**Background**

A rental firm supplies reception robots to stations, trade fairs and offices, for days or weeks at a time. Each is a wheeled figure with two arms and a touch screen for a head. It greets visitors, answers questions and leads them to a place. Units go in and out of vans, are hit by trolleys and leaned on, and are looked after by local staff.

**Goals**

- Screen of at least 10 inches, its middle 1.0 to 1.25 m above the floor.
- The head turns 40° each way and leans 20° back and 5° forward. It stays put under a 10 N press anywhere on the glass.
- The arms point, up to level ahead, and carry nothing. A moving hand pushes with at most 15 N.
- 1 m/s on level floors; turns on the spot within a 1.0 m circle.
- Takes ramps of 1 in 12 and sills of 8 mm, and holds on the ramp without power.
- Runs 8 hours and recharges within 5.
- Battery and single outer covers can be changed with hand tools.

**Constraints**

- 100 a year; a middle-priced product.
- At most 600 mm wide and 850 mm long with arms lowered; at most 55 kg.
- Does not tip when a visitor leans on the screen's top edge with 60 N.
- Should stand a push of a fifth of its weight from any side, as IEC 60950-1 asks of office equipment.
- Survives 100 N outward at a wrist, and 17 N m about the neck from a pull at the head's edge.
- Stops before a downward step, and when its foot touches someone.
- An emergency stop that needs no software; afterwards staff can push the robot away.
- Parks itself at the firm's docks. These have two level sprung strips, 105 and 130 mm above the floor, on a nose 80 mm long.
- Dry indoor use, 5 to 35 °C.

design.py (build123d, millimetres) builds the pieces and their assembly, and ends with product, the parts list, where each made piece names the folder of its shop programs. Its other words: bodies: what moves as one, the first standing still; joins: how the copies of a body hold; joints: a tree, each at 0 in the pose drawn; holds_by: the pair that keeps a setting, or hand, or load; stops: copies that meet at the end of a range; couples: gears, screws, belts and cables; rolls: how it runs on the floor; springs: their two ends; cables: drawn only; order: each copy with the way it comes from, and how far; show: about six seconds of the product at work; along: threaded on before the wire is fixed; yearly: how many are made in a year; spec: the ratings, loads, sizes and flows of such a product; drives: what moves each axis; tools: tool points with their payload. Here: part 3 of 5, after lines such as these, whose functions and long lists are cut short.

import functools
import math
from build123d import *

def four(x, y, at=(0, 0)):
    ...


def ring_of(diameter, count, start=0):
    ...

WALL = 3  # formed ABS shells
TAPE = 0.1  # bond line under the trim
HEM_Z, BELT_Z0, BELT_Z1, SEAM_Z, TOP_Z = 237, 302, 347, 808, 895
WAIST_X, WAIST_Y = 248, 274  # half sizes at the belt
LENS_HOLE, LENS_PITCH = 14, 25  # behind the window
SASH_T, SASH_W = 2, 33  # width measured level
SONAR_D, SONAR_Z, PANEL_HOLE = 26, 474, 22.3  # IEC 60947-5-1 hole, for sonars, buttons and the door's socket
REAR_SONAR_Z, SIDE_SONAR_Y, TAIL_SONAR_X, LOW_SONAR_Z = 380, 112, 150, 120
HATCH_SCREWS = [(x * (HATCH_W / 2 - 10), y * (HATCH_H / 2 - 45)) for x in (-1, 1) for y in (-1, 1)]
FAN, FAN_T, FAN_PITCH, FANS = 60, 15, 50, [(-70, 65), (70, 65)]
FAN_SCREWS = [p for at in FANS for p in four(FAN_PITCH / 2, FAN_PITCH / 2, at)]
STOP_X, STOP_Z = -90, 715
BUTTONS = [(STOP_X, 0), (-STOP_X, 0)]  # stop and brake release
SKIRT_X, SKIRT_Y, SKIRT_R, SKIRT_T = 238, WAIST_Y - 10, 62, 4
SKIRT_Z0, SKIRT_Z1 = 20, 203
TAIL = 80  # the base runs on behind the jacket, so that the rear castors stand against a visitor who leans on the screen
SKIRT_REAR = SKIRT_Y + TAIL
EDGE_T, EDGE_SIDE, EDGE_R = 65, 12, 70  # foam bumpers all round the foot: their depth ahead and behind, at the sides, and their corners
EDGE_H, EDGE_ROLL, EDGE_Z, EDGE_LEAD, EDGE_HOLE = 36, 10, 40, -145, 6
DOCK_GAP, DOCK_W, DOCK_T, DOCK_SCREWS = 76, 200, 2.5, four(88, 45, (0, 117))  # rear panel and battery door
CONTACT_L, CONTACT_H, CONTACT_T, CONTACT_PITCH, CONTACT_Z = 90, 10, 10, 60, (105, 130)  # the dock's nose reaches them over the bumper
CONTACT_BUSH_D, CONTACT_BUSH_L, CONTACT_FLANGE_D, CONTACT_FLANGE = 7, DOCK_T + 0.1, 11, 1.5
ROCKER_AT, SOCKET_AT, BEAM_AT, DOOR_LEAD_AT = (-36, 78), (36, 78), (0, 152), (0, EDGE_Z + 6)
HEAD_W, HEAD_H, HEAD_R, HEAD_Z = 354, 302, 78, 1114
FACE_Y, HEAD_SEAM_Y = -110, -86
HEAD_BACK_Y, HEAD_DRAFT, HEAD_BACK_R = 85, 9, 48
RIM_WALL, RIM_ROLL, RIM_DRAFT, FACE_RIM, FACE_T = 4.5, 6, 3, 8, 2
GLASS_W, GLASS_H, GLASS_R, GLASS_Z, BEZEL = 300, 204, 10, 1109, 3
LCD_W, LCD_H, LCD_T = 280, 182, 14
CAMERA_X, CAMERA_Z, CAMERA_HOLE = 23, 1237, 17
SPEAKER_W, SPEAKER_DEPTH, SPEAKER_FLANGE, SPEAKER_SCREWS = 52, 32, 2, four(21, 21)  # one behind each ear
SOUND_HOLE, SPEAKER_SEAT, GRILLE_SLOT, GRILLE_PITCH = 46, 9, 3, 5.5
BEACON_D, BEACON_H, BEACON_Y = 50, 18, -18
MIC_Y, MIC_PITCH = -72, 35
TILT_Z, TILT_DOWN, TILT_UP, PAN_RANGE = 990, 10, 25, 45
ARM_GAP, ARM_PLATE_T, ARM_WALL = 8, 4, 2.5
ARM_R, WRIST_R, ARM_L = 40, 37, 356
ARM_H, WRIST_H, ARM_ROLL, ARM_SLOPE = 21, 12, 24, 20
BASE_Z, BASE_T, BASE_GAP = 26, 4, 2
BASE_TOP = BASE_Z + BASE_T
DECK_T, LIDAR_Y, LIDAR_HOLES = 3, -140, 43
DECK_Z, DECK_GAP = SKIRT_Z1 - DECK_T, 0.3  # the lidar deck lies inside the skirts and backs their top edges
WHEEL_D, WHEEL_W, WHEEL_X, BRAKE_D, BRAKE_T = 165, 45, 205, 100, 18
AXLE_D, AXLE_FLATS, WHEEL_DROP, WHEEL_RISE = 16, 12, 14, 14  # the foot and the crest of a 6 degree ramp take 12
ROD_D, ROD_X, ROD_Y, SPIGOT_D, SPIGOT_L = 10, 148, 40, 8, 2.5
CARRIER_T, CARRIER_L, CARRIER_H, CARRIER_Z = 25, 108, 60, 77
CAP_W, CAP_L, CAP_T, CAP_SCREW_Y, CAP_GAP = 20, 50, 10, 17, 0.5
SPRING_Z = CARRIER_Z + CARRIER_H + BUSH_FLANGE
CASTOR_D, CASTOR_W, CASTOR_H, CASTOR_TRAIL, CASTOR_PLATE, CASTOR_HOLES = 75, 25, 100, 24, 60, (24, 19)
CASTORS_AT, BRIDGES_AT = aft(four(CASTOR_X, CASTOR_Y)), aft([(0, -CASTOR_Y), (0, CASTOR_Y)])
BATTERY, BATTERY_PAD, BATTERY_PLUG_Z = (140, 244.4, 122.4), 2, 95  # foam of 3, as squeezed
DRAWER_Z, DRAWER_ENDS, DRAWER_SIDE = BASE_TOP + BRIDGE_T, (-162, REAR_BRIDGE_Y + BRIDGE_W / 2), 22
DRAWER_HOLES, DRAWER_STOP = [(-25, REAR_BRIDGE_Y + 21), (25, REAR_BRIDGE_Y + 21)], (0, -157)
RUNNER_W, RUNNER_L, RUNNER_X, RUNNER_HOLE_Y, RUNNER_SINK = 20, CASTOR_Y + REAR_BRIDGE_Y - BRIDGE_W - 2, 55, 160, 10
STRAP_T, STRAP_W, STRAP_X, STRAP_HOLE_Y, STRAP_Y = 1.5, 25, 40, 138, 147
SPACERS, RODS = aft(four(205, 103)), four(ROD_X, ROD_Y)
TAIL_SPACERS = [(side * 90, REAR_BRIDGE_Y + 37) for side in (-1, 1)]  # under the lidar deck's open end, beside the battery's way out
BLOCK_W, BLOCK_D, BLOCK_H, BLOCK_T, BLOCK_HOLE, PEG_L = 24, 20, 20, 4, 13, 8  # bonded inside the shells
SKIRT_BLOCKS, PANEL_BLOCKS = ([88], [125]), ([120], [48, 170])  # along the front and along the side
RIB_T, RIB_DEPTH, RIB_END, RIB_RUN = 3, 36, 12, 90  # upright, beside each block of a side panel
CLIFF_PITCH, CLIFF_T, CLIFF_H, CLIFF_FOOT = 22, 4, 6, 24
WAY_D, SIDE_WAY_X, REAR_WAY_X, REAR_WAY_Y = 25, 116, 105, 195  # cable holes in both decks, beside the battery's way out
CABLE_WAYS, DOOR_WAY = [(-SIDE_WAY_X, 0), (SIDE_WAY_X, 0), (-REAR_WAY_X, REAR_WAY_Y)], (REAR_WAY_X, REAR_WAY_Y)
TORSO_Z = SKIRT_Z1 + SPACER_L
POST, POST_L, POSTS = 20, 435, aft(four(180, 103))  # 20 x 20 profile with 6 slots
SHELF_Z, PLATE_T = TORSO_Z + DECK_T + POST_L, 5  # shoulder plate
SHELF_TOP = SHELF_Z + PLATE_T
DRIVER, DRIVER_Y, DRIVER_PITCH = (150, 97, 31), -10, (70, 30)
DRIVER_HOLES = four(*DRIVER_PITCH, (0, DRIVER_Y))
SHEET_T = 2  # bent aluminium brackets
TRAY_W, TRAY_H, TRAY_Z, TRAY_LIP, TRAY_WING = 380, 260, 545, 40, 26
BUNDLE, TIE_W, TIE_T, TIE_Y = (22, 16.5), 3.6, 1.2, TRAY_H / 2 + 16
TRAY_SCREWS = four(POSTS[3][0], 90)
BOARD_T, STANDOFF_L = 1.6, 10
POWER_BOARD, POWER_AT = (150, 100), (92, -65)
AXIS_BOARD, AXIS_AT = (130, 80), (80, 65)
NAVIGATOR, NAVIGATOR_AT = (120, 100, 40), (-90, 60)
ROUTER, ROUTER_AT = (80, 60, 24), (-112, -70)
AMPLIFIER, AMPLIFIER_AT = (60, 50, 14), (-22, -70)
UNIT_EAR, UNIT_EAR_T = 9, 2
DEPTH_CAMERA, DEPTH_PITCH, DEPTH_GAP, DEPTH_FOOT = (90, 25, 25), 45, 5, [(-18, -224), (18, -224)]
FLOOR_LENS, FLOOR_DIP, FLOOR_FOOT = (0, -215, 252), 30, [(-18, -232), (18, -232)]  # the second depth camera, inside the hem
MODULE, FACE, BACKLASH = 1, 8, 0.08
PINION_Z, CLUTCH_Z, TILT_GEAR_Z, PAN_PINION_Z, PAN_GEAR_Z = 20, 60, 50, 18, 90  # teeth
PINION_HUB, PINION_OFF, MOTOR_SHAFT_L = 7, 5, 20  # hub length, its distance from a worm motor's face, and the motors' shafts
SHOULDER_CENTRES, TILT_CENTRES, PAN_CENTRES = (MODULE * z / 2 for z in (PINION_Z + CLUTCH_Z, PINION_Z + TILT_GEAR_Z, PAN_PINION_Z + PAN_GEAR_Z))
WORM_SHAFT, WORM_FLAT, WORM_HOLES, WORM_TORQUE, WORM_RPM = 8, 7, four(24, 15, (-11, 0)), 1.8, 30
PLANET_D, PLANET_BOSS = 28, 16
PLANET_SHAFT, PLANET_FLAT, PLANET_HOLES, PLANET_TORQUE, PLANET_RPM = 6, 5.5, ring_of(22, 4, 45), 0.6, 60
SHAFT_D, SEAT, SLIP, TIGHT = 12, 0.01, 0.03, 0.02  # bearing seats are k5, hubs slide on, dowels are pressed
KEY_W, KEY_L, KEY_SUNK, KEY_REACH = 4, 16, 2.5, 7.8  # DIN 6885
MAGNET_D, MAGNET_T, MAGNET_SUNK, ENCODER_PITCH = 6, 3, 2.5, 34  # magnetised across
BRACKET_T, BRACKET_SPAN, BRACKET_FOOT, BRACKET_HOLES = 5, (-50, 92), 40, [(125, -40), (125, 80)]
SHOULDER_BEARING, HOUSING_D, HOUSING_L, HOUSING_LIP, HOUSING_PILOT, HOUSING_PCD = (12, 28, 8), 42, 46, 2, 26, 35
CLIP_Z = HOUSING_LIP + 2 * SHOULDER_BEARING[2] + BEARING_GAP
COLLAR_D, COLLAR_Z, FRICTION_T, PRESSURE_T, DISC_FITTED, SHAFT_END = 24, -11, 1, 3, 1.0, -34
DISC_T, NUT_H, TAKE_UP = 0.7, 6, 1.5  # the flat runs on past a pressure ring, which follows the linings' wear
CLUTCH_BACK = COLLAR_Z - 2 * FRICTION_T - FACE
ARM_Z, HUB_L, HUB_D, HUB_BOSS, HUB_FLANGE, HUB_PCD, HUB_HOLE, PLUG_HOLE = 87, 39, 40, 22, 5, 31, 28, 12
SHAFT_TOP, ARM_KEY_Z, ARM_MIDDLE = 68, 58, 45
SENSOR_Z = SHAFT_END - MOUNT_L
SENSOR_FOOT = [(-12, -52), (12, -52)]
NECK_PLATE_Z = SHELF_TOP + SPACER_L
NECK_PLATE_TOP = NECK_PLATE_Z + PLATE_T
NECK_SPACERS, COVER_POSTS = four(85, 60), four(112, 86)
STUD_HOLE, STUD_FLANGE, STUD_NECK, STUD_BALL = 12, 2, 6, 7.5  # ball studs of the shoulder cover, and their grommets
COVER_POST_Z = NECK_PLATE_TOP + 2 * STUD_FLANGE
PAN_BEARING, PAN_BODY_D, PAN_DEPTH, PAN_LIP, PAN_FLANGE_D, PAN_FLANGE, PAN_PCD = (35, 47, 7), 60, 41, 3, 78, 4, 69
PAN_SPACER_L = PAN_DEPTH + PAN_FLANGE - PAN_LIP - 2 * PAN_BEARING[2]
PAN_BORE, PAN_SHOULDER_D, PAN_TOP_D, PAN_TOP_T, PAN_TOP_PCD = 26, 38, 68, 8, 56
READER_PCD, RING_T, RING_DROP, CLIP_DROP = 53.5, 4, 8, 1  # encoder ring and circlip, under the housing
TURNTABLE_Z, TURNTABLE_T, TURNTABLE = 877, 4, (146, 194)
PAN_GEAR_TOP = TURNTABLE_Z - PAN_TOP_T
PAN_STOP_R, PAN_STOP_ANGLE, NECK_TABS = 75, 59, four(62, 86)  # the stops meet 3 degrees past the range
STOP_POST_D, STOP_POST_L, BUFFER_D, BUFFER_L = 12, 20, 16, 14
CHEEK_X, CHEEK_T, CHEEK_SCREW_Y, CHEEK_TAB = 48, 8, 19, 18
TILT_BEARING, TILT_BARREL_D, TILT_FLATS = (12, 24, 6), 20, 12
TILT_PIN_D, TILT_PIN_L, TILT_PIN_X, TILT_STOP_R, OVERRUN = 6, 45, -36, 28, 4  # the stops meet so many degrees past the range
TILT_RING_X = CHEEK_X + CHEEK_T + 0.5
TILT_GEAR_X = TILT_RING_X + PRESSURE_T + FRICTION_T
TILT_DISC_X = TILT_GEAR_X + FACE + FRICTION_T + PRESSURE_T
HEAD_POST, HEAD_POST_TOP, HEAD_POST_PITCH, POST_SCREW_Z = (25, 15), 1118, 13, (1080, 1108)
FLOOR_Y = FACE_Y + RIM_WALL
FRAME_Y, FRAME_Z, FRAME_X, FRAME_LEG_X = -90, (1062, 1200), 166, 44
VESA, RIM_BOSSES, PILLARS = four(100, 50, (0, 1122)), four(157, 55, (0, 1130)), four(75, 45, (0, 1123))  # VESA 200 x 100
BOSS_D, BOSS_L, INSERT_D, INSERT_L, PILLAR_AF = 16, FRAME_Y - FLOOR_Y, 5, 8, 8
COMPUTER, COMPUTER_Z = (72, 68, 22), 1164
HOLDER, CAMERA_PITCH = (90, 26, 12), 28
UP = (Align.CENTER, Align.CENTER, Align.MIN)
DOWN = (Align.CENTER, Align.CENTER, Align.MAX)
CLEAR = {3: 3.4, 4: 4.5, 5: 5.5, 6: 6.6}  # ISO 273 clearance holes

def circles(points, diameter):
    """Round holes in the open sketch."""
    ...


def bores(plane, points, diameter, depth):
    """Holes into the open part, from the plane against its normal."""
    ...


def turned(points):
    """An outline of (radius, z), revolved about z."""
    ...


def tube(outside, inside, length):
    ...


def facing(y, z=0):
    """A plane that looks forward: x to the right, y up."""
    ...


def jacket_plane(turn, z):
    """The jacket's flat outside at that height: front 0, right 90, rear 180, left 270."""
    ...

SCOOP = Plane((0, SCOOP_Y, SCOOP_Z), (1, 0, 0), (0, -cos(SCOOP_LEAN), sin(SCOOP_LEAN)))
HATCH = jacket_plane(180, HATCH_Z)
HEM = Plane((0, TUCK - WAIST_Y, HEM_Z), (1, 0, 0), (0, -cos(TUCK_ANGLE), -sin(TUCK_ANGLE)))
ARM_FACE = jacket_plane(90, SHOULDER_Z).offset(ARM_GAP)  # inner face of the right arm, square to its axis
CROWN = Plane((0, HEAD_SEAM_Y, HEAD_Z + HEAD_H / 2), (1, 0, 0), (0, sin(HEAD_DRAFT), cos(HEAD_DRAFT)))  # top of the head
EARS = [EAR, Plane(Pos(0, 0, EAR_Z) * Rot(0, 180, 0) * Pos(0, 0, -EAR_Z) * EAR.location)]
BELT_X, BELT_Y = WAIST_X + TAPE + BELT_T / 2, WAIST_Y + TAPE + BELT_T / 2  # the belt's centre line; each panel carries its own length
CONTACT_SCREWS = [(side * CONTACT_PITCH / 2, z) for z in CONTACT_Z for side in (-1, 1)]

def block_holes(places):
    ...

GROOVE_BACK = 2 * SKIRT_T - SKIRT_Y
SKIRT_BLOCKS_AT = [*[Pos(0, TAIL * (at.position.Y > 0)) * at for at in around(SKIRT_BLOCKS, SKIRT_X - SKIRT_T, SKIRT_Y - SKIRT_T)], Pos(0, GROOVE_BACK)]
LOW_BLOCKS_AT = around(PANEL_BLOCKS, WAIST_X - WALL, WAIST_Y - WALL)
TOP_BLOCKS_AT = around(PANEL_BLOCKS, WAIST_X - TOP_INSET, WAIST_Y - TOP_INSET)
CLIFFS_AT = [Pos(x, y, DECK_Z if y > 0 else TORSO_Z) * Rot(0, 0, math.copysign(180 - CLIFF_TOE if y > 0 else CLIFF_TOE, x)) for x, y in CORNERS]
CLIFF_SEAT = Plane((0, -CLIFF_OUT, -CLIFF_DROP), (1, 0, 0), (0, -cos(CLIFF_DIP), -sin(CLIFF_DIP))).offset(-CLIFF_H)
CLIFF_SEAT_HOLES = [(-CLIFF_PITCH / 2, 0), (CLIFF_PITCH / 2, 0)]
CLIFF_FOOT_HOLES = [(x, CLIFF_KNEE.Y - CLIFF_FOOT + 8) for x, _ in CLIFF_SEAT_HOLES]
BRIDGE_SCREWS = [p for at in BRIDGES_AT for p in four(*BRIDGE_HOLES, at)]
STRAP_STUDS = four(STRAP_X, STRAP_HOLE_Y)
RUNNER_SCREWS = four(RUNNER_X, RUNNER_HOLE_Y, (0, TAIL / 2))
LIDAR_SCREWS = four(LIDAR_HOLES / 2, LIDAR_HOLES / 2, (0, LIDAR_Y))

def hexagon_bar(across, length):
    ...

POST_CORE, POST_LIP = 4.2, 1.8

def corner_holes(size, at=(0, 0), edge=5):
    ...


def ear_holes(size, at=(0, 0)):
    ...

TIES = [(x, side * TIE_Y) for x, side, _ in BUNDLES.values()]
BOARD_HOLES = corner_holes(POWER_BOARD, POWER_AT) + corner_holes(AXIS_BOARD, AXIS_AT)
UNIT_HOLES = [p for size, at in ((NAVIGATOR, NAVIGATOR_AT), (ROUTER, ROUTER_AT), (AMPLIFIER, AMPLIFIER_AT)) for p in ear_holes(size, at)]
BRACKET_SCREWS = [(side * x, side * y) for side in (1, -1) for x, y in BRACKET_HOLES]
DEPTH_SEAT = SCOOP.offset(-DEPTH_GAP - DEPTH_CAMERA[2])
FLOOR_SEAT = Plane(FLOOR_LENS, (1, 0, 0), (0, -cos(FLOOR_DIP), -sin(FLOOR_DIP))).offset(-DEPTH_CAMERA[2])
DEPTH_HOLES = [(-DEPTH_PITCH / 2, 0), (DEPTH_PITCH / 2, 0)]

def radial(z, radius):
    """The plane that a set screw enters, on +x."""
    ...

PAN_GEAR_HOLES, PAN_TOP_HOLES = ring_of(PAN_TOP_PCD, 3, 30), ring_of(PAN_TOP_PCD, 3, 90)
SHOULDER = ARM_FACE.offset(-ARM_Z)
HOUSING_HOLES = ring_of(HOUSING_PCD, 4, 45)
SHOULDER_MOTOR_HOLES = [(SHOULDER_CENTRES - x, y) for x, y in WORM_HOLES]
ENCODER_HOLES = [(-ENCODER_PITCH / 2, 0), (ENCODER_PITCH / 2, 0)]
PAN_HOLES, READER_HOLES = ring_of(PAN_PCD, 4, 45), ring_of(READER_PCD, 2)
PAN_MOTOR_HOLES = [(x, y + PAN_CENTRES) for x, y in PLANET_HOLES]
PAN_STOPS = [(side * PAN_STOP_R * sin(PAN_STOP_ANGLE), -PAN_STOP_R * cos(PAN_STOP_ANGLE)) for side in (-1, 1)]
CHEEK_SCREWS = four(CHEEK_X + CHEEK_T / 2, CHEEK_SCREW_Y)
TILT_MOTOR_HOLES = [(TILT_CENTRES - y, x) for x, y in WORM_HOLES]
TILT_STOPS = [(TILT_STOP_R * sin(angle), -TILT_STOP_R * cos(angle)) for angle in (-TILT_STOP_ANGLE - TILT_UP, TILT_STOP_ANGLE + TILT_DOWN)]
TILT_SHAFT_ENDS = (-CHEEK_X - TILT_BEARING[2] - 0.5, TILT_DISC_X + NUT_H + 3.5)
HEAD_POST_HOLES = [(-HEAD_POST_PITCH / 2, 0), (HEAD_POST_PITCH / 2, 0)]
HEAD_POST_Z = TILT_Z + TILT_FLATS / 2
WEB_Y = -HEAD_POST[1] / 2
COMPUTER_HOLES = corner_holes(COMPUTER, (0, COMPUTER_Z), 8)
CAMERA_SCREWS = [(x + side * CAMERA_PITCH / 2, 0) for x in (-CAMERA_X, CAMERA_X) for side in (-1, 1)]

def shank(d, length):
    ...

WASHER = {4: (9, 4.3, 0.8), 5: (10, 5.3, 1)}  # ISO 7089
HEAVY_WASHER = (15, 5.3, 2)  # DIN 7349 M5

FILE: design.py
def make_cable_tie():
    """Drawn shut through the tray's wing, whose rear face is z = 0."""
    with BuildPart() as tie:
        with BuildSketch(Plane.XZ):
            with Locations((0, (BUNDLE[1] - SHEET_T - 1) / 2)):
                RectangleRounded(BUNDLE[0] + 2 * TIE_T, BUNDLE[1] + SHEET_T + 1 + 2 * TIE_T, 1 + TIE_T)
                RectangleRounded(BUNDLE[0], BUNDLE[1] + SHEET_T + 1, 1, mode=Mode.SUBTRACT)
        extrude(amount=TIE_W / 2, both=True)
        with Locations((0, 0, BUNDLE[1])):
            Box(6, TIE_W + 2.4, 5, align=UP)
    return tie.part


RING_D, RING_HOLE, RING_SHEET, RING_NECK = 8.5, 4.3, 0.8, 7.8  # insulated ring terminal M4, blue
BARREL_D, BARREL_L, INSULATION_D, INSULATION_L = 4, 4.8, 4.9, 10.5


def make_ring_terminal():
    with BuildPart() as terminal:
        with BuildSketch():
            Circle(RING_D / 2)
            Rectangle(RING_NECK - 0.2, 0.85 * BARREL_D, align=(Align.MIN, Align.CENTER))
            circles([(0, 0)], RING_HOLE)
        extrude(amount=RING_SHEET)
        with BuildSketch(Plane.YZ.offset(RING_NECK - RING_SHEET)):
            with Locations((0, BARREL_D / 2)):
                Circle(BARREL_D / 2)
                Circle(BARREL_D / 2 - RING_SHEET, mode=Mode.SUBTRACT)
        extrude(amount=BARREL_L)
    return terminal.part


def make_terminal_sleeve():
    with BuildPart() as sleeve:
        with BuildSketch(Plane.YZ.offset(RING_NECK)):
            with Locations((0, BARREL_D / 2)):
                Circle(INSULATION_D / 2)
                Circle(BARREL_D / 2 + 0.03, mode=Mode.SUBTRACT)
        extrude(amount=INSULATION_L)
        fillet(sleeve.edges().filter_by(GeomType.CIRCLE).group_by(Axis.X)[-1].sort_by(SortBy.RADIUS)[-1], 0.2)
    return sleeve.part


def make_grommet():
    r = WAY_D / 2
    return turned([(r - 2.5, -1), (r - 1.5, -2), (r + 1, -2), (r + 1.5, 0), (r, 0), (r, DECK_T), (r + 1.5, DECK_T), (r + 1, DECK_T + 2), (r - 1.5, DECK_T + 2), (r - 2.5, DECK_T + 1)])


def make_ball_stud():
    """Its M4 shank points to -z."""
    r, neck = STUD_BALL / 2, 3 * STUD_FLANGE + PLATE_T
    with BuildPart() as stud:
        add(turned([*shank(4, 7), (2, 0), (STUD_NECK / 2, 0), (STUD_NECK / 2, neck), (0, neck)]))
        add(hexagon_bar(10, STUD_FLANGE))
        with Locations((0, 0, neck + math.sqrt(r ** 2 - (STUD_NECK / 2) ** 2) + 0.1)):
            Sphere(r)
    return stud.part


def make_stud_grommet():
    r, bore, top = STUD_HOLE / 2, STUD_NECK / 2, PLATE_T + STUD_FLANGE
    return turned([(bore, -STUD_FLANGE), (r, -STUD_FLANGE), (r + 1.5, 0), (r, 0), (r, PLATE_T), (r + 2, PLATE_T), (r + 2, top), (bore + 1, top), (bore, top - 1)])


def make_hole_plug():
    r = PLUG_HOLE / 2
    with BuildPart() as plug:
        add(turned([(0, 1.5), (r + 1, 1.2), (r + 1.75, 0), (r - 0.1, 0), (r - 0.1, -2.7), (r + 0.4, -2.7), (r - 0.5, -9.5), (r - 1.2, -9.5), (r - 1.2, 0), (0, 0)]))
        with PolarLocations(0, 3):
            Box(3 * r, 1.5, 10, align=DOWN, mode=Mode.SUBTRACT)
    return plug.part


# ---------------------------------------------------------------- bought units
AXLE_END = ROD_X - CARRIER_T / 2 - WHEEL_X
AXLE_COLLAR = AXLE_END + CARRIER_T
STATOR_D, STATOR_W, SOCKET_PITCH, TERMINAL_PITCH = 106, 24, 16, 36


def make_hub_stator():
    """The axle with its flats, the brake and the stator's core; z points out of the robot."""
    brake = -WHEEL_W / 2 - 1
    with BuildPart() as stator:
        add(turned([(0, AXLE_END), (AXLE_D / 2, AXLE_END), (AXLE_D / 2, AXLE_COLLAR), (11, AXLE_COLLAR), (11, brake - BRAKE_T), (BRAKE_D / 2 - 2, brake - BRAKE_T), (BRAKE_D / 2, brake - BRAKE_T + 2),
                    (BRAKE_D / 2, brake), (11, brake), (11, 3 - WHEEL_W / 2), (AXLE_D / 2, 3 - WHEEL_W / 2), (AXLE_D / 2, -STATOR_W / 2), (STATOR_D / 2, -STATOR_W / 2), (STATOR_D / 2, STATOR_W / 2), (0, STATOR_W / 2)]))
        with Locations(*[(0, side * (AXLE_FLATS + 4) / 2, AXLE_END) for side in (-1, 1)]):
            Box(AXLE_D, 4, CARRIER_T, align=UP, mode=Mode.SUBTRACT)
    return stator.part


def make_hub_wheel():
    with BuildPart() as wheel:
        Cylinder(WHEEL_D / 2, WHEEL_W)
        fillet(wheel.edges().filter_by(GeomType.CIRCLE), 12)
        for side in (Plane.XY, Plane.XY.reverse()):
            bores(side.offset(WHEEL_W / 2), [(0, 0)], 124, 3.2)
            bores(side.offset(WHEEL_W / 2 - 3.2), ring_of(108, 6), 7, 1.5)
        bores(Plane.XY.reverse().offset(WHEEL_W / 2), [(0, 0)], AXLE_D + 0.1, WHEEL_W / 2)
        Cylinder(STATOR_D / 2 + 0.5, STATOR_W + 0.4, mode=Mode.SUBTRACT)
    return wheel.part


CASTOR_AXLE = (-CASTOR_TRAIL, 0, CASTOR_D / 2 - CASTOR_H)


def make_castor_plate():
    with BuildPart() as plate:
        with BuildSketch():
            RectangleRounded(CASTOR_PLATE, CASTOR_PLATE, 6)
            circles(four(*CASTOR_HOLES[::-1]), CLEAR[6])
        extrude(amount=-2.5)
        add(turned([(0, -2), (21, -2), (21, -6.3), (4, -6.3), (4, -13.2), (6.5, -13.2), (5, -15), (0, -15)]))  # upper race and king pin
    return plate.part


def make_castor_fork():
    with BuildPart() as fork:
        with BuildSketch(Plane.XZ):
            Polygon((-22, -10.5), (22, -10.5), (22, -18), (8 - CASTOR_TRAIL, CASTOR_AXLE[2] - 8), (-9 - CASTOR_TRAIL, CASTOR_AXLE[2] - 8), (-9 - CASTOR_TRAIL, CASTOR_AXLE[2] + 5), align=None)
        extrude(amount=CASTOR_W / 2 + 5, both=True)
        with Locations((0, 0, -13)):
            Box(CASTOR_H, CASTOR_W + 5, CASTOR_H, align=DOWN, mode=Mode.SUBTRACT)
        add(turned([(0, -10.5), (22, -10.5), (21, -6.5), (0, -6.5)]))  # lower race
        bores(Plane.XY, [(0, 0)], 8.1, 14)
        with Locations(Location(CASTOR_AXLE, (90, 0, 0))):
            Cylinder(4, CASTOR_W + 12)
    return fork.part


def make_castor_wheel():
    with BuildPart() as wheel:
        with Locations(Location(CASTOR_AXLE, (90, 0, 0))):
            Cylinder(CASTOR_D / 2, CASTOR_W)
        fillet(wheel.edges().filter_by(GeomType.CIRCLE), 5)
        with Locations(Location(CASTOR_AXLE, (90, 0, 0))):
            Cylinder(9, CASTOR_W + 4.6)
            Cylinder(4.05, CASTOR_W + 6, mode=Mode.SUBTRACT)
    return wheel.part


def make_battery():
    with BuildPart() as pack:
        Box(*BATTERY, align=UP)
        fillet(pack.edges(), 4)
        with Locations((0, BATTERY[1] / 2, BATTERY_PLUG_Z)):  # keyed power and data plug
            Box(40, 16, 16)
    return pack.part


def make_worm_motor():
    """Gearbox face on z = 0, output on z, the motor toward -x."""
    with BuildPart() as motor:
        with BuildSketch():
            with Locations((-11, 0)):
                RectangleRounded(58, 40, 3)
        extrude(amount=-33)
        Cylinder(6.5, 1, align=UP)
        with Locations(Location((-40, 0, -16.5), (0, -90, 0))):
            Cylinder(15.75, 52, align=UP)
            Cylinder(6.3, 54.4, align=UP)
        with Locations((-96, -10.4, -16.5), (-96, 10.4, -16.5)):  # tags
            Box(8, 0.5, 2.8)
        bores(Plane.XY.offset(1), [(0, 0)], WORM_SHAFT + 0.1, 31)
        bores(Plane.XY, WORM_HOLES, 4, 6)
    return motor.part


def motor_shaft(d, flat, inside):
    with BuildPart() as shaft:
        add(turned([(0, -inside), (d / 2 - 0.01, -inside), (d / 2 - 0.01, MOTOR_SHAFT_L - 0.4), (d / 2 - 0.4, MOTOR_SHAFT_L), (0, MOTOR_SHAFT_L)]))
        with Locations((flat - d / 2, 0, MOTOR_SHAFT_L)):
            Box(d, d, 15, align=(Align.MIN, Align.CENTER, Align.MAX), mode=Mode.SUBTRACT)
    return shaft.part


def make_worm_motor_shaft():
    return motor_shaft(WORM_SHAFT, WORM_FLAT, 29.9)


def make_pan_motor():
    with BuildPart() as motor:
        add(turned([(0, -73), (4.4, -73), (4.4, -71), (13.85, -71), (13.85, -33), (PLANET_D / 2, -33), (PLANET_D / 2, 0), (PLANET_BOSS / 2, 0), (PLANET_BOSS / 2, 2), (0, 2)]))
        with Locations((-9, 0, -73.5), (9, 0, -73.5)):  # tags
            Box(0.5, 2.5, 7)
        bores(Plane.XY.offset(2), [(0, 0)], PLANET_SHAFT + 0.1, 7.1)
        bores(Plane.XY, PLANET_HOLES, 3, 5)
    return motor.part


def make_pan_motor_shaft():
    return motor_shaft(PLANET_SHAFT, PLANET_FLAT, 5)


def make_angle_encoder():
    with BuildPart() as encoder:
        with BuildSketch():
            SlotOverall(ENCODER_PITCH + 10, 22)
            circles(ENCODER_HOLES, CLEAR[3])
        extrude(amount=4)
        Box(20, 20, 8, align=UP)
    return encoder.part


def make_encoder_ring():
    return tube(46, PAN_BEARING[0], RING_T)


READER_H = RING_DROP + 6


def make_encoder_reader():
    with BuildPart() as reader:
        add(tube(PAN_BODY_D + 2, PAN_BORE + 2, READER_H - RING_DROP - 1))
        with Locations(*READER_HOLES):
            Cylinder(3, READER_H, align=UP)
        bores(Plane.XY.offset(READER_H), READER_HOLES, CLEAR[3], READER_H)
    return reader.part


def make_lidar():
    with BuildPart() as lidar:
        add(turned([(0, 0), (38.5, 0), (38.5, 16), (36, 17), (33, 37), (30, 39), (0, 39)]))
        bores(Plane.XY.reverse(), four(LIDAR_HOLES / 2, LIDAR_HOLES / 2), 3, 7)
    return lidar.part


def make_cliff_sensor():
    with BuildPart() as sensor:
        with BuildSketch():
            RectangleRounded(CLIFF_PITCH + 8, 12, 2)
            circles(CLIFF_SEAT_HOLES, CLEAR[3])
        extrude(amount=CLIFF_T)
        Box(13, 12, CLIFF_H, align=UP)
    return sensor.part


def make_safety_edge():
    """A foam bumper with a contact strip under its skin, round the foot of a skirt; the left one is the same, turned over."""
    with BuildPart() as edge:
        with BuildSketch(Plane.XY.offset(-EDGE_H / 2)):
            with Locations((0, TAIL / 2)):
                RectangleRounded(2 * (SKIRT_X + EDGE_SIDE), 2 * (SKIRT_Y + EDGE_T) + TAIL, EDGE_R)
        extrude(amount=EDGE_H)
        fillet(edge.edges().filter_by(Plane.XY), EDGE_ROLL)
        with BuildSketch():
            with Locations((0, TAIL / 2)):
                RectangleRounded(2 * (SKIRT_X + TAPE), 2 * (SKIRT_Y + TAPE) + TAIL, SKIRT_R + TAPE)
            with Locations((0, SKIRT_REAR)):
                Rectangle(DOCK_W + 2, 3 * EDGE_T)
        extrude(amount=EDGE_H, both=True, mode=Mode.SUBTRACT)
        split(bisect_by=Plane.YZ.offset(2))
    return edge.part


def make_door_edge():
    """Closes the bumper across the battery door."""
    with BuildPart() as edge:
        Box(DOCK_W, EDGE_H, EDGE_T - DOCK_T - TAPE, align=UP)
        fillet(edge.edges().filter_by(Axis.X).group_by(Axis.Z)[-1], EDGE_ROLL)
    return edge.part


def make_sonar():
    return turned([(0, 2), (7.5, 2), (7.5, 1.2), (8.5, 1.2), (8.5, 2.5), (SONAR_D / 2 - 1.5, 2.5), (SONAR_D / 2, 1), (SONAR_D / 2, 0), (11, 0), (11, -10), (10, -11), (10, -18), (0, -18)])


def make_beam_receiver():
    with BuildPart() as receiver:
        Box(18, 14, 8, align=DOWN)
        Cylinder(3.8, DOCK_T + 1, align=UP)
    return receiver.part


def make_rocker_switch():
    with BuildPart() as switch:
        add(turned([(0, 2), (11.5, 2), (11.5, 0), (9.9, 0), (9.9, -DOCK_T - 0.1), (10.4, -DOCK_T - 0.1), (9.5, -9), (9.5, -14), (0, -14)]))
        with Locations(Location((0, 0, 2), (10, 0, 0))):
            Cylinder(8.3, 5)
        with Locations((0, -3.5, -18), (0, 3.5, -18)):
            Box(4.8, 0.8, 8)
    return switch.part


def make_charging_socket():
    return turned([(6.5, -4), (6.5, 5), (8, 5), (8, 2), (9.5, 2), (9.5, 0), (8, 0), (8, -9), (6, -9), (6, -15), (0, -15), (0, -4)])


def make_stop_button():
    return turned([(0, -47), (10, -47), (10, -13), (11, -13), (11, 0), (14.75, 0), (14.75, 11), (8, 11), (8, 20), (0, 20)])


def make_stop_mushroom():
    return turned([(0, 20), (19, 20), (20, 22), (20, 32), (17, 37), (0, 39)])


def make_release_button():
    return turned([(0, -47), (10, -47), (10, -13), (11, -13), (11, 0), (14.75, 0), (14.75, 9), (12.5, 11), (11.25, 11), (11.25, 10), (0, 10)])


DOOR_THREAD, DOOR_FLANGE, DOOR_PLUG_L, DOOR_BARREL = 24, 3, 42, 14


def make_door_socket():
    """Its flange lies under the deck, at z = 0; the plug's ring screws on from below."""
    low = -DOOR_FLANGE - 10
    return turned([(0, DOOR_BARREL), (11, DOOR_BARREL), (11, 0), (15, 0), (15, -DOOR_FLANGE), (DOOR_THREAD / 2, -DOOR_FLANGE), (DOOR_THREAD / 2, low), (9, low), (9, -DOOR_FLANGE), (0, -DOOR_FLANGE)])


def make_door_plug():
    """The face of its ring is z = 0."""
    return turned([(0, -2), (8.8, -2), (8.8, -9), (DOOR_THREAD / 2, -9), (DOOR_THREAD / 2, 0), (14.5, 0), (14.5, -15), (11, -16), (11, -32), (9, -DOOR_PLUG_L), (0, -DOOR_PLUG_L)])


def finned_case(size, fins):
    with BuildPart() as case:
        with BuildSketch():
            RectangleRounded(size[0], size[1], 3)
        extrude(amount=size[2])
        with Locations((0, 0, size[2])):
            with GridLocations(size[0] / (fins + 1), 1, fins, 1):
                Box(size[0] / (fins + 1) / 2, size[1], size[2] / 5, align=DOWN, mode=Mode.SUBTRACT)
    return case.part


def boxed_unit(size, fins):
    """A housed board with mounting ears, and sockets along its lower edge."""
    with BuildPart() as unit:
        add(finned_case(size, fins))
        with Locations((0, -size[1] / 2, size[2] / 2.5)):
            with GridLocations(SOCKET_PITCH, 1, size[0] // 20, 1):
                Box(12, 4, 6)
        with BuildSketch():
            RectangleRounded(size[0] + 2 * UNIT_EAR, size[1] - 6, 3)
            circles(ear_holes(size), CLEAR[3])
        extrude(amount=UNIT_EAR_T)
    return unit.part

TOP_SOCKETS = [(SOCKET_PITCH * (k - 1.5), COMPUTER[1] / 2, COMPUTER[2] / 2.5) for k in range(4)]
SIDE_SOCKETS = [(x, y, COMPUTER[2] / 2.5) for x, y in four(COMPUTER[0] / 2, SOCKET_PITCH)]


def make_head_computer():
    """A socket for each of its eight leads, and four M3 threads in its back."""
    with BuildPart() as computer:
        add(finned_case(COMPUTER, 8))
        with Locations(*TOP_SOCKETS):
            Box(12, 4, 6)
        with Locations(*SIDE_SOCKETS):
            Box(4, 12, 6)
        bores(Plane.XY.reverse(), corner_holes(COMPUTER, edge=8), 3, 6)
    return computer.part


def make_motor_driver():
    with BuildPart() as driver:
        with BuildSketch():
            RectangleRounded(DRIVER[0], DRIVER[1], 3)
            circles(four(*DRIVER_PITCH), CLEAR[4])
        extrude(amount=4)
        Box(DRIVER[0] - 22, DRIVER[1], DRIVER[2], align=UP)
        with Locations((0, DRIVER[1] / 2, 18)):  # plug-in terminals
            with GridLocations(TERMINAL_PITCH, 1, 3, 1):
                Box(30, 16, 12)
    return driver.part


def make_fan():
    with BuildPart() as fan:
        with BuildSketch():
            RectangleRounded(FAN, FAN, 4)
            Circle(FAN / 2 - 1.5, mode=Mode.SUBTRACT)
            circles(four(FAN_PITCH / 2, FAN_PITCH / 2), 4.3)
            Circle(14.5)
        extrude(amount=FAN_T)
        with PolarLocations(21, 3, 90):  # struts
            Box(16, 3, 2.4, align=UP)
        with PolarLocations(20, 7):  # blades
            with Locations(Location((0, 0, FAN_T / 2 + 1.5), (35, 0, 0))):
                Box(13, 13, 1)
    return fan.part


def make_speaker():
    """Its gasket lies on z = 0, and the sound goes to -z."""
    r, top = SOUND_HOLE / 2, SPEAKER_FLANGE + SPEAKER_DEPTH
    with BuildPart() as speaker:
        with BuildSketch():
            RectangleRounded(SPEAKER_W, SPEAKER_W, 5)
            circles([(0, 0)], SOUND_HOLE)
            circles(SPEAKER_SCREWS, CLEAR[3])
        extrude(amount=SPEAKER_FLANGE)
        add(turned([(0, 13), (9, 16), (r - 1, 0), (r + 1, 0), (r + 1, SPEAKER_FLANGE), (r - 1, top - 14), (20, top - 14), (20, top), (0, top)]))
    return speaker.part


def make_depth_camera():
    with BuildPart() as camera:
        with BuildSketch():
            RectangleRounded(DEPTH_CAMERA[0], DEPTH_CAMERA[1], 10)
        extrude(amount=DEPTH_CAMERA[2])
        bores(Plane.XY.offset(DEPTH_CAMERA[2]), [(k * LENS_PITCH, 0) for k in (-1, 0, 1)], 9, 1)
        bores(Plane.XY.reverse(), DEPTH_HOLES, 3, 6)
    return camera.part


DISPLAY_MOUNTS, DISPLAY_BACK = [(x, z - GLASS_Z) for x, z in VESA], FACE_Y + FACE_T - FRAME_Y


def make_display():
    """The cover glass stands on z = 0; the panel lies behind it."""
    with BuildPart() as display:
        with BuildSketch():
            RectangleRounded(GLASS_W, GLASS_H, GLASS_R)
        extrude(amount=FACE_T)
        with BuildSketch():
            RectangleRounded(LCD_W, LCD_H, 4)
        extrude(amount=-LCD_T)
        with Locations(*DISPLAY_MOUNTS):
            Cylinder(6, -DISPLAY_BACK, align=DOWN)
        bores(Plane.XY.offset(DISPLAY_BACK + 7), DISPLAY_MOUNTS, 4, 7)
    return display.part


def make_face_camera():
    """The board's front on z = 0, the lens toward -z."""
    with BuildPart() as camera:
        with BuildSketch():
            RectangleRounded(CAMERA_PITCH + 8, 20, 2)
            circles([(-CAMERA_PITCH / 2, 0), (CAMERA_PITCH / 2, 0)], 2.4)
        extrude(amount=BOARD_T)
        Box(14, 12, 5, align=UP)
        add(turned([(0, 0), (7, 0), (7, -HOLDER[2] - 4), (4.5, -HOLDER[2] - 4), (4, -HOLDER[2] - 2.5), (0, -HOLDER[2] - 3.5)]))
    return camera.part


def make_microphone_array():
    with BuildPart() as array:
        Box(3 * MIC_PITCH + 15, 12, 5, align=DOWN)
        bores(Plane.XY, [((k - 1.5) * MIC_PITCH, 0) for k in range(4)], 3, 2)
    return array.part


# ---------------------------------------------------------------- where each copy stands; right ones come first
HERE, OVER = Location(), Rot(180, 0, 0)
SIDES = [HERE, Rot(0, 0, 180)]


def on(plane, points=((0, 0),), z=0, turn=HERE):
    return [plane.location * Pos(x, y, z) * turn for x, y in points]


def under(plane, points=((0, 0),), z=0):
    return on(plane, points, z, OVER)


def both(places):
    return [side * at for side in SIDES for at in places]


def behind(y):
    """A plane that looks rearward: x to the left, y up."""
    return Plane((0, y, 0), (-1, 0, 0), (0, 1, 0))


def within(frames, place):
    return [frame * place for frame in frames]


def key_seat(z):
    return Plane((SHAFT_D / 2 - KEY_SUNK, 0, z), (0, 0, 1), (1, 0, 0)).location


FLOOR, DOCK, TRAY = Plane.XY, behind(SKIRT_REAR + DOCK_T), behind(POSTS[0][1] + POST / 2 + SHEET_T).shift_origin((0, POSTS[0][1] + POST / 2 + SHEET_T, TRAY_Z))
TILT = Plane((0, 0, TILT_Z), (0, 1, 0), (1, 0, 0))
WHEELS = both([Plane((WHEEL_X, 0, WHEEL_D / 2), (0, 1, 0), (1, 0, 0)).location])
CASTORS = on(FLOOR, CASTORS_AT, CASTOR_H, Rot(0, 0, -90))
CARRIER_RODS = [(ROD_X, -ROD_Y), (ROD_X, ROD_Y)]
SHOULDERS, ARMS = both([SHOULDER.location]), both([ARM_FACE.location])
SHAFTS = [SHOULDERS[0] * Rot(0, 0, -ARM_MIDDLE), SHOULDERS[1] * Rot(0, 0, ARM_MIDDLE - 180)]
WORM_MOTORS = [*within(SHOULDERS, Pos(SHOULDER_CENTRES, 0) * Rot(0, 180, 0)), TILT.location * Pos(TILT_CENTRES, 0, CHEEK_X) * Rot(0, 0, 90)]
WORM_SHAFTS = within(WORM_MOTORS, Rot(0, 0, 90 + 180 / PINION_Z))
KEEPER_Z = NECK_PLATE_TOP + PAN_FLANGE
PAN_SHAFT = Pos(0, PAN_CENTRES, KEEPER_Z) * Rot(0, 0, 90)
PAN_PINION = PAN_SHAFT * Pos(0, 0, PAN_GEAR_TOP + PINION_HUB - KEEPER_Z) * OVER
PAN_FOOT = NECK_PLATE_TOP - PAN_DEPTH
SHOULDER_BEARINGS = both([SHOULDER.location * Pos(0, 0, z) for z in (HOUSING_LIP, CLIP_Z - SHOULDER_BEARING[2])])
PAN_BEARINGS = [Pos(0, 0, PAN_FOOT + PAN_LIP + z) for z in (0, PAN_BEARING[2] + PAN_SPACER_L)]
CHEEKS = both(on(TILT, z=CHEEK_X))
BEACON = CROWN.location * Pos(0, BEACON_Y - HEAD_SEAM_Y)
STOP_BUTTON, RELEASE_BUTTON = (on(jacket_plane(180, STOP_Z), [at]) for at in BUTTONS)
SONARS = [*on(jacket_plane(0, SONAR_Z)), *on(jacket_plane(180, REAR_SONAR_Z)), *[Pos(side * SKIRT_X, SIDE_SONAR_Y, LOW_SONAR_Z) * Rot(0, side * 90, 0) for side in (1, -1)],
          *on(behind(SKIRT_REAR), [(-TAIL_SONAR_X, LOW_SONAR_Z), (TAIL_SONAR_X, LOW_SONAR_Z)])]
SPEAKERS = [at for ear in EARS for at in under(ear, z=-WALL - SPEAKER_SEAT)]
SET_SCREW_L, CLIP_T = 5, 1.5
BELT_Z, BATTERY_Z = (BELT_Z0 + BELT_Z1) / 2, DRAWER_Z + STRAP_T
STRAPS = [(STRAP_X, 0), (-STRAP_X, 0)]
BUSH_BACK = -CONTACT_BUSH_L - CONTACT_FLANGE
TERMINALS = on(DOCK, CONTACT_SCREWS[:1], BUSH_BACK, Rot(0, 180, 0)) + under(DOCK, CONTACT_SCREWS[3:], BUSH_BACK)
CONTACT_WASHERS = within(TERMINALS, Pos(0, 0, RING_SHEET)) + under(DOCK, CONTACT_SCREWS[1:3], BUSH_BACK)
ROD_WASHERS = under(FLOOR, RODS, BASE_Z) + on(FLOOR, RODS, SKIRT_Z1)
RIBS_Y = [side * (y + (BLOCK_W + RIB_T) / 2) - RIB_T / 2 for y in PANEL_BLOCKS[1] for side in (-1, 1)]

AT = {
    # chassis
    "Base plate": on(FLOOR, z=BASE_Z),
    "Castor bridge": on(FLOOR, BRIDGES_AT, BASE_TOP),
    "Bridge screw": under(FLOOR, BRIDGE_SCREWS, BASE_Z),
    "Castor plate": CASTORS,
    "Castor fork": CASTORS,
    "Castor wheel": CASTORS,
    "Castor screw": [at for centre in CASTORS_AT for at in under(FLOOR, four(*CASTOR_HOLES, centre), CASTOR_H - 2.5)],
    "Guide rod": both(on(FLOOR, CARRIER_RODS, BASE_TOP)),
    "Base spacer": on(FLOOR, SPACERS + TAIL_SPACERS, BASE_TOP),
    "Base screw": under(FLOOR, SPACERS + TAIL_SPACERS, BASE_Z),
    "Rod washer": ROD_WASHERS,
    "Rod screw": within(ROD_WASHERS, Pos(0, 0, HEAVY_WASHER[2])),
    "Stop sleeve": both(on(FLOOR, CARRIER_RODS, BASE_TOP)),
    "Spring sleeve": both(under(FLOOR, CARRIER_RODS, DECK_Z)),
    "Wheel spring": both(on(FLOOR, CARRIER_RODS, SPRING_Z)),
    "Wheel carrier": both([Pos(ROD_X, 0, CARRIER_Z)]),
    "Carrier bush": both(under(FLOOR, CARRIER_RODS, CARRIER_Z) + on(FLOOR, CARRIER_RODS, CARRIER_Z + CARRIER_H)),
    "Axle cap": both([Pos(ROD_X, 0, CARRIER_Z - CAP_GAP - CAP_T)]),
    "Axle screw": both(under(FLOOR, [(ROD_X, -CAP_SCREW_Y), (ROD_X, CAP_SCREW_Y)], CARRIER_Z - CAP_GAP - CAP_T)),
    "Hub motor stator": WHEELS,
    "Hub motor wheel": WHEELS,
    "Drawer runner": on(FLOOR, [(-RUNNER_X, TAIL / 2), (RUNNER_X, TAIL / 2)], BASE_TOP),
    "Runner screw": on(FLOOR, RUNNER_SCREWS, DRAWER_Z - 0.5),
    "Battery drawer": on(FLOOR, z=DRAWER_Z),
    "Strap stud": on(FLOOR, STRAP_STUDS, DRAWER_Z),
    "Battery": on(FLOOR, z=BATTERY_Z),
    "Battery strap": on(FLOOR, STRAPS, BATTERY_Z),
    "Battery pad": on(FLOOR, STRAPS, BATTERY_Z + BATTERY[2]),
    "Strap nut": on(FLOOR, STRAP_STUDS, BATTERY_Z + STRAP_T),
    "Drawer washer": on(FLOOR, DRAWER_HOLES, BATTERY_Z),
    "Drawer screw": on(FLOOR, DRAWER_HOLES, BATTERY_Z + WASHER[5][2]),
    "Cliff bracket": CLIFFS_AT,
    "Cliff nut": [frame * at for frame in CLIFFS_AT for at in under(CLIFF_SEAT, CLIFF_SEAT_HOLES, -SHEET_T) + under(FLOOR, CLIFF_FOOT_HOLES, -SHEET_T)],
    "Cliff sensor": within(CLIFFS_AT, CLIFF_SEAT.location),
    "Cliff sensor screw": [frame * at for frame in CLIFFS_AT for at in on(CLIFF_SEAT, CLIFF_SEAT_HOLES, CLIFF_T)],
    "Cliff bracket screw": [frame * at for frame in CLIFFS_AT for at in on(FLOOR, CLIFF_FOOT_HOLES, DECK_T)],
    "Right skirt": [HERE],
    "Left skirt": [HERE],
    "Safety edge": [Pos(0, 0, EDGE_Z), Pos(0, 0, EDGE_Z) * Rot(0, 180, 0)],
    "Skirt block": [Pos(0, 0, BASE_TOP) * at for at in SKIRT_BLOCKS_AT],
    "Skirt screw": under(FLOOR, block_holes(SKIRT_BLOCKS_AT), BASE_Z),
    "Groove plate": on(facing(GROOVE_BACK)),
    "Dock panel": on(DOCK, z=-DOCK_T),
    "Door safety edge": on(DOCK, [(0, EDGE_Z)], TAPE),
    "Charging contact": on(DOCK, [(0, z) for z in CONTACT_Z]),
    "Dock screw": on(DOCK, DOCK_SCREWS),
    "Contact bush": under(DOCK, CONTACT_SCREWS),
    "Contact washer": CONTACT_WASHERS,
    "Ring terminal": TERMINALS,
    "Terminal sleeve": TERMINALS,
    "Contact screw": within(CONTACT_WASHERS, Pos(0, 0, WASHER[4][2])),
    "Main switch": on(DOCK, [ROCKER_AT]),
    "Charging socket": on(DOCK, [SOCKET_AT]),
    "Socket nut": under(DOCK, [SOCKET_AT], -DOCK_T),
    "Dock beam receiver": on(DOCK, [BEAM_AT], -DOCK_T),
    "Door socket": on(FLOOR, [DOOR_WAY], DECK_Z),
    "Door plug": on(FLOOR, [DOOR_WAY], DECK_Z - DOOR_FLANGE - 1),
    "Lidar deck": on(FLOOR, z=DECK_Z),
    "Lidar": on(FLOOR, [(0, LIDAR_Y)], SKIRT_Z1),
    "Lidar screw": under(FLOOR, LIDAR_SCREWS, DECK_Z),
    "Gap liner": on(FLOOR, z=SKIRT_Z1),
    "Grommet": on(FLOOR, CABLE_WAYS, DECK_Z) + on(FLOOR, [*CABLE_WAYS, DOOR_WAY], TORSO_Z),
    "Deck spacer": on(FLOOR, SPACERS, SKIRT_Z1) + on(FLOOR, NECK_SPACERS, SHELF_TOP),
    "Deck screw": on(FLOOR, SPACERS, TORSO_Z + DECK_T) + on(FLOOR, NECK_SPACERS, NECK_PLATE_TOP) + on(FLOOR, TAIL_SPACERS, SKIRT_Z1),
    "Spacer nut": under(FLOOR, NECK_SPACERS, SHELF_Z),
    # torso frame
    "Torso deck": on(FLOOR, z=TORSO_Z),
    "Post": on(FLOOR, POSTS, TORSO_Z + DECK_T),
    "Post screw": under(FLOOR, POSTS, TORSO_Z) + on(FLOOR, POSTS, SHELF_TOP),
    "Wheel driver": on(FLOOR, [(0, DRIVER_Y)], TORSO_Z + DECK_T),
    "Driver nut": under(FLOOR, DRIVER_HOLES, TORSO_Z),
    "Driver screw": on(FLOOR, DRIVER_HOLES, TORSO_Z + DECK_T + 4),
    "Electronics tray": on(TRAY),
    "Slot nut": on(TRAY, TRAY_SCREWS, -SHEET_T - POST_LIP),
    "Tray washer": on(TRAY, TRAY_SCREWS),
    "Tray screw": on(TRAY, TRAY_SCREWS, WASHER[5][2]),
    "Cable tie": on(TRAY, TIES, TRAY_LIP),
    "Standoff": on(TRAY, BOARD_HOLES, -SHEET_T),
    "Power board": on(TRAY, [POWER_AT], STANDOFF_L - SHEET_T),
    "Axis board": on(TRAY, [AXIS_AT], STANDOFF_L - SHEET_T),
    "Board screw": on(TRAY, BOARD_HOLES, STANDOFF_L - SHEET_T + BOARD_T),
    "Navigation computer": on(TRAY, [NAVIGATOR_AT]),
    "Router": on(TRAY, [ROUTER_AT]),
    "Amplifier": on(TRAY, [AMPLIFIER_AT]),
    "Unit nut": under(TRAY, UNIT_HOLES, -SHEET_T),
    "Unit screw": on(TRAY, UNIT_HOLES, UNIT_EAR_T),
    "Shoulder plate": on(FLOOR, z=SHELF_Z),
    "Camera bracket": [HERE],
    "Camera bracket screw": on(FLOOR, DEPTH_FOOT, SHELF_TOP + SHEET_T),
    "Floor camera bracket": [HERE],
    "Floor camera nut": on(FLOOR, FLOOR_FOOT, TORSO_Z + DECK_T),
    "Floor camera screw": under(FLOOR, FLOOR_FOOT, TORSO_Z - SHEET_T),
    "Depth camera": on(DEPTH_SEAT) + on(FLOOR_SEAT),
    "Depth camera screw": under(DEPTH_SEAT, DEPTH_HOLES, -SHEET_T) + under(FLOOR_SEAT, DEPTH_HOLES, -SHEET_T),
    # jacket
    "Front panel": [HERE],
    "Rear panel": [HERE],
    "Side panel": SIDES,
    "Side rib": both([at for y in RIBS_Y for at in on(behind(y), [(WALL - WAIST_X, 0)])]),
    "Peg block": [Pos(0, 0, TORSO_Z + DECK_T) * at for at in LOW_BLOCKS_AT],
    "Top block": [Pos(0, 0, SHELF_TOP) * at for at in TOP_BLOCKS_AT],
    "Panel screw": on(FLOOR, block_holes(TOP_BLOCKS_AT), SHELF_TOP + BLOCK_T),
    "Hem inlay": on(HEM, z=-WALL - SASH_T),
    "Sonar": SONARS,
    "Stop button": STOP_BUTTON,
    "Stop button head": STOP_BUTTON,
    "Release button": RELEASE_BUTTON,
    "Panel nut": [at * Pos(0, 0, -wall) * OVER for at, wall in zip(SONARS + STOP_BUTTON + RELEASE_BUTTON, (WALL, WALL, *4 * [SKIRT_T], WALL, WALL))] + on(FLOOR, [DOOR_WAY], SKIRT_Z1),
    "Screw boss": on(HATCH, HATCH_SCREWS, -WALL - BOSS_L) + on(behind(FLOOR_Y), RIM_BOSSES) + on(DOCK, DOCK_SCREWS, -DOCK_T - SKIRT_T - BOSS_L),
    "Insert": on(HATCH, HATCH_SCREWS, -WALL) + on(behind(FRAME_Y), RIM_BOSSES) + on(DOCK, DOCK_SCREWS, -DOCK_T - SKIRT_T)
    + under(FLOOR, COVER_POSTS, COVER_POST_Z) + under(FLOOR, block_holes(SKIRT_BLOCKS_AT), BASE_TOP),
    "Hatch": on(HATCH),
    "Hatch screw": on(HATCH, HATCH_SCREWS, WALL),
    "Fan": under(HATCH, FANS),
    "Fan screw": on(HATCH, FAN_SCREWS, WALL),
    "Fan nut": under(HATCH, FAN_SCREWS, -FAN_T),
    "Front belt": [Pos(0, 0, BELT_Z), Pos(0, 0, BELT_Z) * Rot(0, 180, 0)],
    "Side belt": both([Pos(BELT_X, 0, BELT_Z)]),
    "Rear belt": on(FLOOR, z=BELT_Z),
    "Buckle": on(facing(-WAIST_Y, BELT_Z + 2)),
    "Chest sash": on(jacket_plane(0, BELT_Z1)),
    "Shoulder sash": [HERE],
    "Rear sash": [HERE],
    "Shoulder cover": [HERE],
    "Chest window": on(SCOOP),
    "Cover post": under(FLOOR, COVER_POSTS, TOP_Z - WALL),
    "Ball stud": under(FLOOR, COVER_POSTS, COVER_POST_Z),
    "Stud grommet": on(FLOOR, COVER_POSTS, NECK_PLATE_Z),
    "Shoulder pad": SIDES,
    # shoulders and arms
    "Shoulder bracket": SHOULDERS,
    "Bracket screw": on(FLOOR, BRACKET_SCREWS, SHELF_TOP + BRACKET_T),
    "Shoulder housing": SHOULDERS,
    "Housing screw": both(under(SHOULDER, HOUSING_HOLES, -BRACKET_T)),
    "Shoulder bearing outer": SHOULDER_BEARINGS,
    "Shoulder bearing inner": SHOULDER_BEARINGS,
    "Shoulder spacer": within(SHOULDERS, Pos(0, 0, HOUSING_LIP + SHOULDER_BEARING[2])),
    "Shoulder inner spacer": within(SHOULDERS, Pos(0, 0, HOUSING_LIP + SHOULDER_BEARING[2])),
    "Housing circlip": within(SHOULDERS, Pos(0, 0, CLIP_Z)),
    "Shaft circlip": within(SHOULDERS, Pos(0, 0, CLIP_Z)),
    "Shoulder shaft": SHAFTS,
    "Magnet mount": within(SHAFTS, Pos(0, 0, SHAFT_END) * OVER),
    "Friction washer": both([SHOULDER.location * Pos(0, 0, z) for z in (COLLAR_Z - FRICTION_T, CLUTCH_BACK)]) + on(TILT, z=TILT_GEAR_X - FRICTION_T) + on(TILT, z=TILT_GEAR_X + FACE),
    "Clutch gear": within(SHOULDERS, Pos(0, 0, CLUTCH_BACK + FRICTION_T)),
    "Pressure ring": within(SHAFTS, Pos(0, 0, CLUTCH_BACK - PRESSURE_T)) + on(TILT, z=TILT_RING_X) + on(TILT, z=TILT_DISC_X - PRESSURE_T),
    "Disc spring": within(SHAFTS, Pos(0, 0, CLUTCH_BACK - PRESSURE_T) * OVER) + on(TILT, z=TILT_DISC_X) + on(TILT, z=TILT_DISC_X + DISC_T),
    "Clutch nut": within(SHAFTS, Pos(0, 0, CLUTCH_BACK - PRESSURE_T - DISC_FITTED - NUT_H)) + on(TILT, z=TILT_DISC_X + DISC_T + DISC_FITTED),
    "Encoder magnet": within(SHAFTS, Pos(0, 0, SENSOR_Z + MAGNET_SUNK) * OVER) + under(TILT, z=TILT_SHAFT_ENDS[0] + MAGNET_SUNK),
    "Sensor bracket": SHOULDERS,
    "Sensor bracket screw": both(under(SHOULDER, SENSOR_FOOT, -BRACKET_T - SHEET_T)),
    "Encoder nut": both(on(SHOULDER, ENCODER_HOLES, SENSOR_Z)),
    "Angle encoder": both(under(SHOULDER, z=SENSOR_Z - SHEET_T)) + under(TILT, z=-CHEEK_X - CHEEK_T),
    "Encoder screw": both(under(SHOULDER, ENCODER_HOLES, SENSOR_Z - SHEET_T - 4)),
    "Worm motor": WORM_MOTORS,
    "Worm motor shaft": WORM_SHAFTS,
    "Shoulder motor screw": both(under(SHOULDER, SHOULDER_MOTOR_HOLES, -BRACKET_T)),
    "Pinion": within(WORM_SHAFTS, Pos(0, 0, PINION_OFF)),
    "Set screw": [*within(WORM_SHAFTS, radial(PINION_OFF + PINION_HUB / 2, WORM_FLAT - WORM_SHAFT / 2 + SET_SCREW_L).location),
                  PAN_PINION * radial(PINION_HUB / 2, PLANET_FLAT - PLANET_SHAFT / 2 + SET_SCREW_L).location],
    "Key": within(SHAFTS, key_seat(ARM_KEY_Z)),
    "Arm hub": within(SHAFTS, Pos(0, 0, ARM_Z - HUB_L)),
    "Hub core": within(SHAFTS, Pos(0, 0, SHAFT_TOP)),
    "Arm plate": ARMS,
    "Hub screw": both(on(ARM_FACE, ring_of(HUB_PCD, 4), ARM_PLATE_T)),
    "Arm screw": within(ARMS, Pos(0, 0, ARM_PLATE_T)),
    "Arm shell": within(ARMS, Pos(0, 0, ARM_PLATE_T + TAPE)),
    "Hole plug": within(ARMS, Pos(0, 0, ARM_PLATE_T + ARM_H + TAPE + 0.1) * Rot(math.degrees(math.atan((ARM_H - WRIST_H) / ARM_L)), 0, 0)),
    "Right hand": ARMS[:1],
    "Left hand": ARMS[1:],
    # neck
    "Neck plate": on(FLOOR, z=NECK_PLATE_Z),
    "Pan housing": on(FLOOR, z=NECK_PLATE_TOP),
    "Pan bearing outer": PAN_BEARINGS,
    "Pan bearing inner": PAN_BEARINGS,
    "Pan spacer": on(FLOOR, z=PAN_FOOT + PAN_LIP + PAN_BEARING[2]),
    "Pan inner spacer": on(FLOOR, z=PAN_FOOT + PAN_LIP + PAN_BEARING[2]),
    "Bearing keeper": on(FLOOR, z=KEEPER_Z),
    "Keeper screw": on(FLOOR, PAN_HOLES, KEEPER_Z + SHEET_T),
    "Neck sleeve": on(FLOOR, z=TURNTABLE_Z),
    "Circlip ring": on(FLOOR, z=PAN_FOOT - CLIP_DROP),
    "Sleeve circlip": on(FLOOR, z=PAN_FOOT - CLIP_DROP - CLIP_T),
    "Pan gear": on(FLOOR, z=PAN_GEAR_TOP - FACE),
    "Pan gear screw": under(FLOOR, PAN_GEAR_HOLES, PAN_GEAR_TOP - FACE),
    "Pan encoder ring": on(FLOOR, z=PAN_FOOT - RING_DROP),
    "Pan encoder reader": on(FLOOR, z=PAN_FOOT - READER_H),
    "Reader screw": under(FLOOR, READER_HOLES, PAN_FOOT - READER_H),
    "Pan motor": [PAN_SHAFT],
    "Pan motor shaft": [PAN_SHAFT],
    "Pan motor screw": on(FLOOR, PAN_MOTOR_HOLES, KEEPER_Z + SHEET_T),
    "Pan pinion": [PAN_PINION],
    "Turntable": on(FLOOR, z=TURNTABLE_Z),
    "Stop post": on(FLOOR, PAN_STOPS, NECK_PLATE_TOP) + under(FLOOR, [(0, -PAN_STOP_R)], TURNTABLE_Z) + on(TILT, TILT_STOPS, -CHEEK_X) + on(FLOOR, [DRAWER_STOP], BASE_TOP),
    "Stop post screw": under(FLOOR, PAN_STOPS, NECK_PLATE_Z) + on(FLOOR, [(0, -PAN_STOP_R)], TURNTABLE_Z + TURNTABLE_T) + under(FLOOR, [DRAWER_STOP], BASE_Z),
    "Pan buffer": on(FLOOR, [(0, -PAN_STOP_R)], TURNTABLE_Z - STOP_POST_L + 1),
    "Turntable screw": on(FLOOR, PAN_TOP_HOLES, TURNTABLE_Z + TURNTABLE_T),
    "Motor cheek": CHEEKS[:1],
    "Sensor cheek": CHEEKS[1:],
    "Cheek screw": under(FLOOR, CHEEK_SCREWS, TURNTABLE_Z),
    "Tilt bearing outer": CHEEKS,
    "Tilt bearing inner": CHEEKS,
    "Tilt motor screw": on(TILT, TILT_MOTOR_HOLES, CHEEK_X + CHEEK_T),
    "Tilt encoder screw": under(TILT, ENCODER_HOLES, -CHEEK_X - CHEEK_T - 4),
    "Tilt shaft": on(TILT),
    "Tilt gear": on(TILT, z=TILT_GEAR_X),
    "Clutch spacer": on(TILT, z=CHEEK_X + TILT_BEARING[2]),
    "Tilt stop pin": under(FLOOR, [(TILT_PIN_X, 0)], TILT_Z + TILT_BARREL_D / 2),
    "Tilt stop screw": under(TILT, TILT_STOPS, -CHEEK_X - CHEEK_T),
    "Neck cover": SIDES,
    "Neck cover screw": on(FLOOR, NECK_TABS, TURNTABLE_Z + TURNTABLE_T + WALL),
    # head
    "Head post": on(FLOOR, z=HEAD_POST_Z),
    "Head post screw": under(FLOOR, HEAD_POST_HOLES, HEAD_POST_Z - TILT_FLATS),
    "Head frame": [HERE],
    "Clinch nut": on(facing(WEB_Y - SHEET_T), [(0, z) for z in POST_SCREW_Z]),
    "Head screw": on(behind(-WEB_Y), [(0, z) for z in POST_SCREW_Z]),
    "Head computer": on(behind(WEB_Y), [(0, COMPUTER_Z)]),
    "Computer screw": on(facing(WEB_Y - SHEET_T), COMPUTER_HOLES),
    "Head pillar": on(behind(FRAME_Y + SHEET_T), PILLARS),
    "Pillar screw": under(behind(FRAME_Y), PILLARS) + on(behind(HEAD_BACK_Y), PILLARS),
    "Head rim": [HERE],
    "Chin plate": [HERE],
    "Frame screw": on(behind(FRAME_Y + SHEET_T), RIM_BOSSES + VESA),
    "Display": on(facing(FACE_Y + FACE_T, GLASS_Z)),
    "Screen bezel": on(facing(FACE_Y + FACE_T, GLASS_Z)),
    "Face panel": on(facing(FACE_Y + FACE_T, HEAD_Z)),
    "Camera holder": on(behind(FLOOR_Y), [(0, CAMERA_Z)]),
    "Face camera": on(behind(FLOOR_Y), [(-CAMERA_X, CAMERA_Z), (CAMERA_X, CAMERA_Z)], HOLDER[2]),
    "Camera screw": on(behind(FLOOR_Y), [(x, CAMERA_Z) for x, _ in CAMERA_SCREWS], HOLDER[2] + BOARD_T),
    "Head shell": [HERE],
    "Ear": [ear.location for ear in EARS],
    "Speaker seat": within(SPEAKERS, Pos(0, 0, -SPEAKER_SEAT)),
    "Speaker": SPEAKERS,
    "Speaker screw": [frame * Pos(x, y, SPEAKER_FLANGE) for frame in SPEAKERS for x, y in SPEAKER_SCREWS],
    "Microphone array": on(CROWN, [(0, MIC_Y - HEAD_SEAM_Y)], -WALL),
    "Beacon lens": [BEACON],
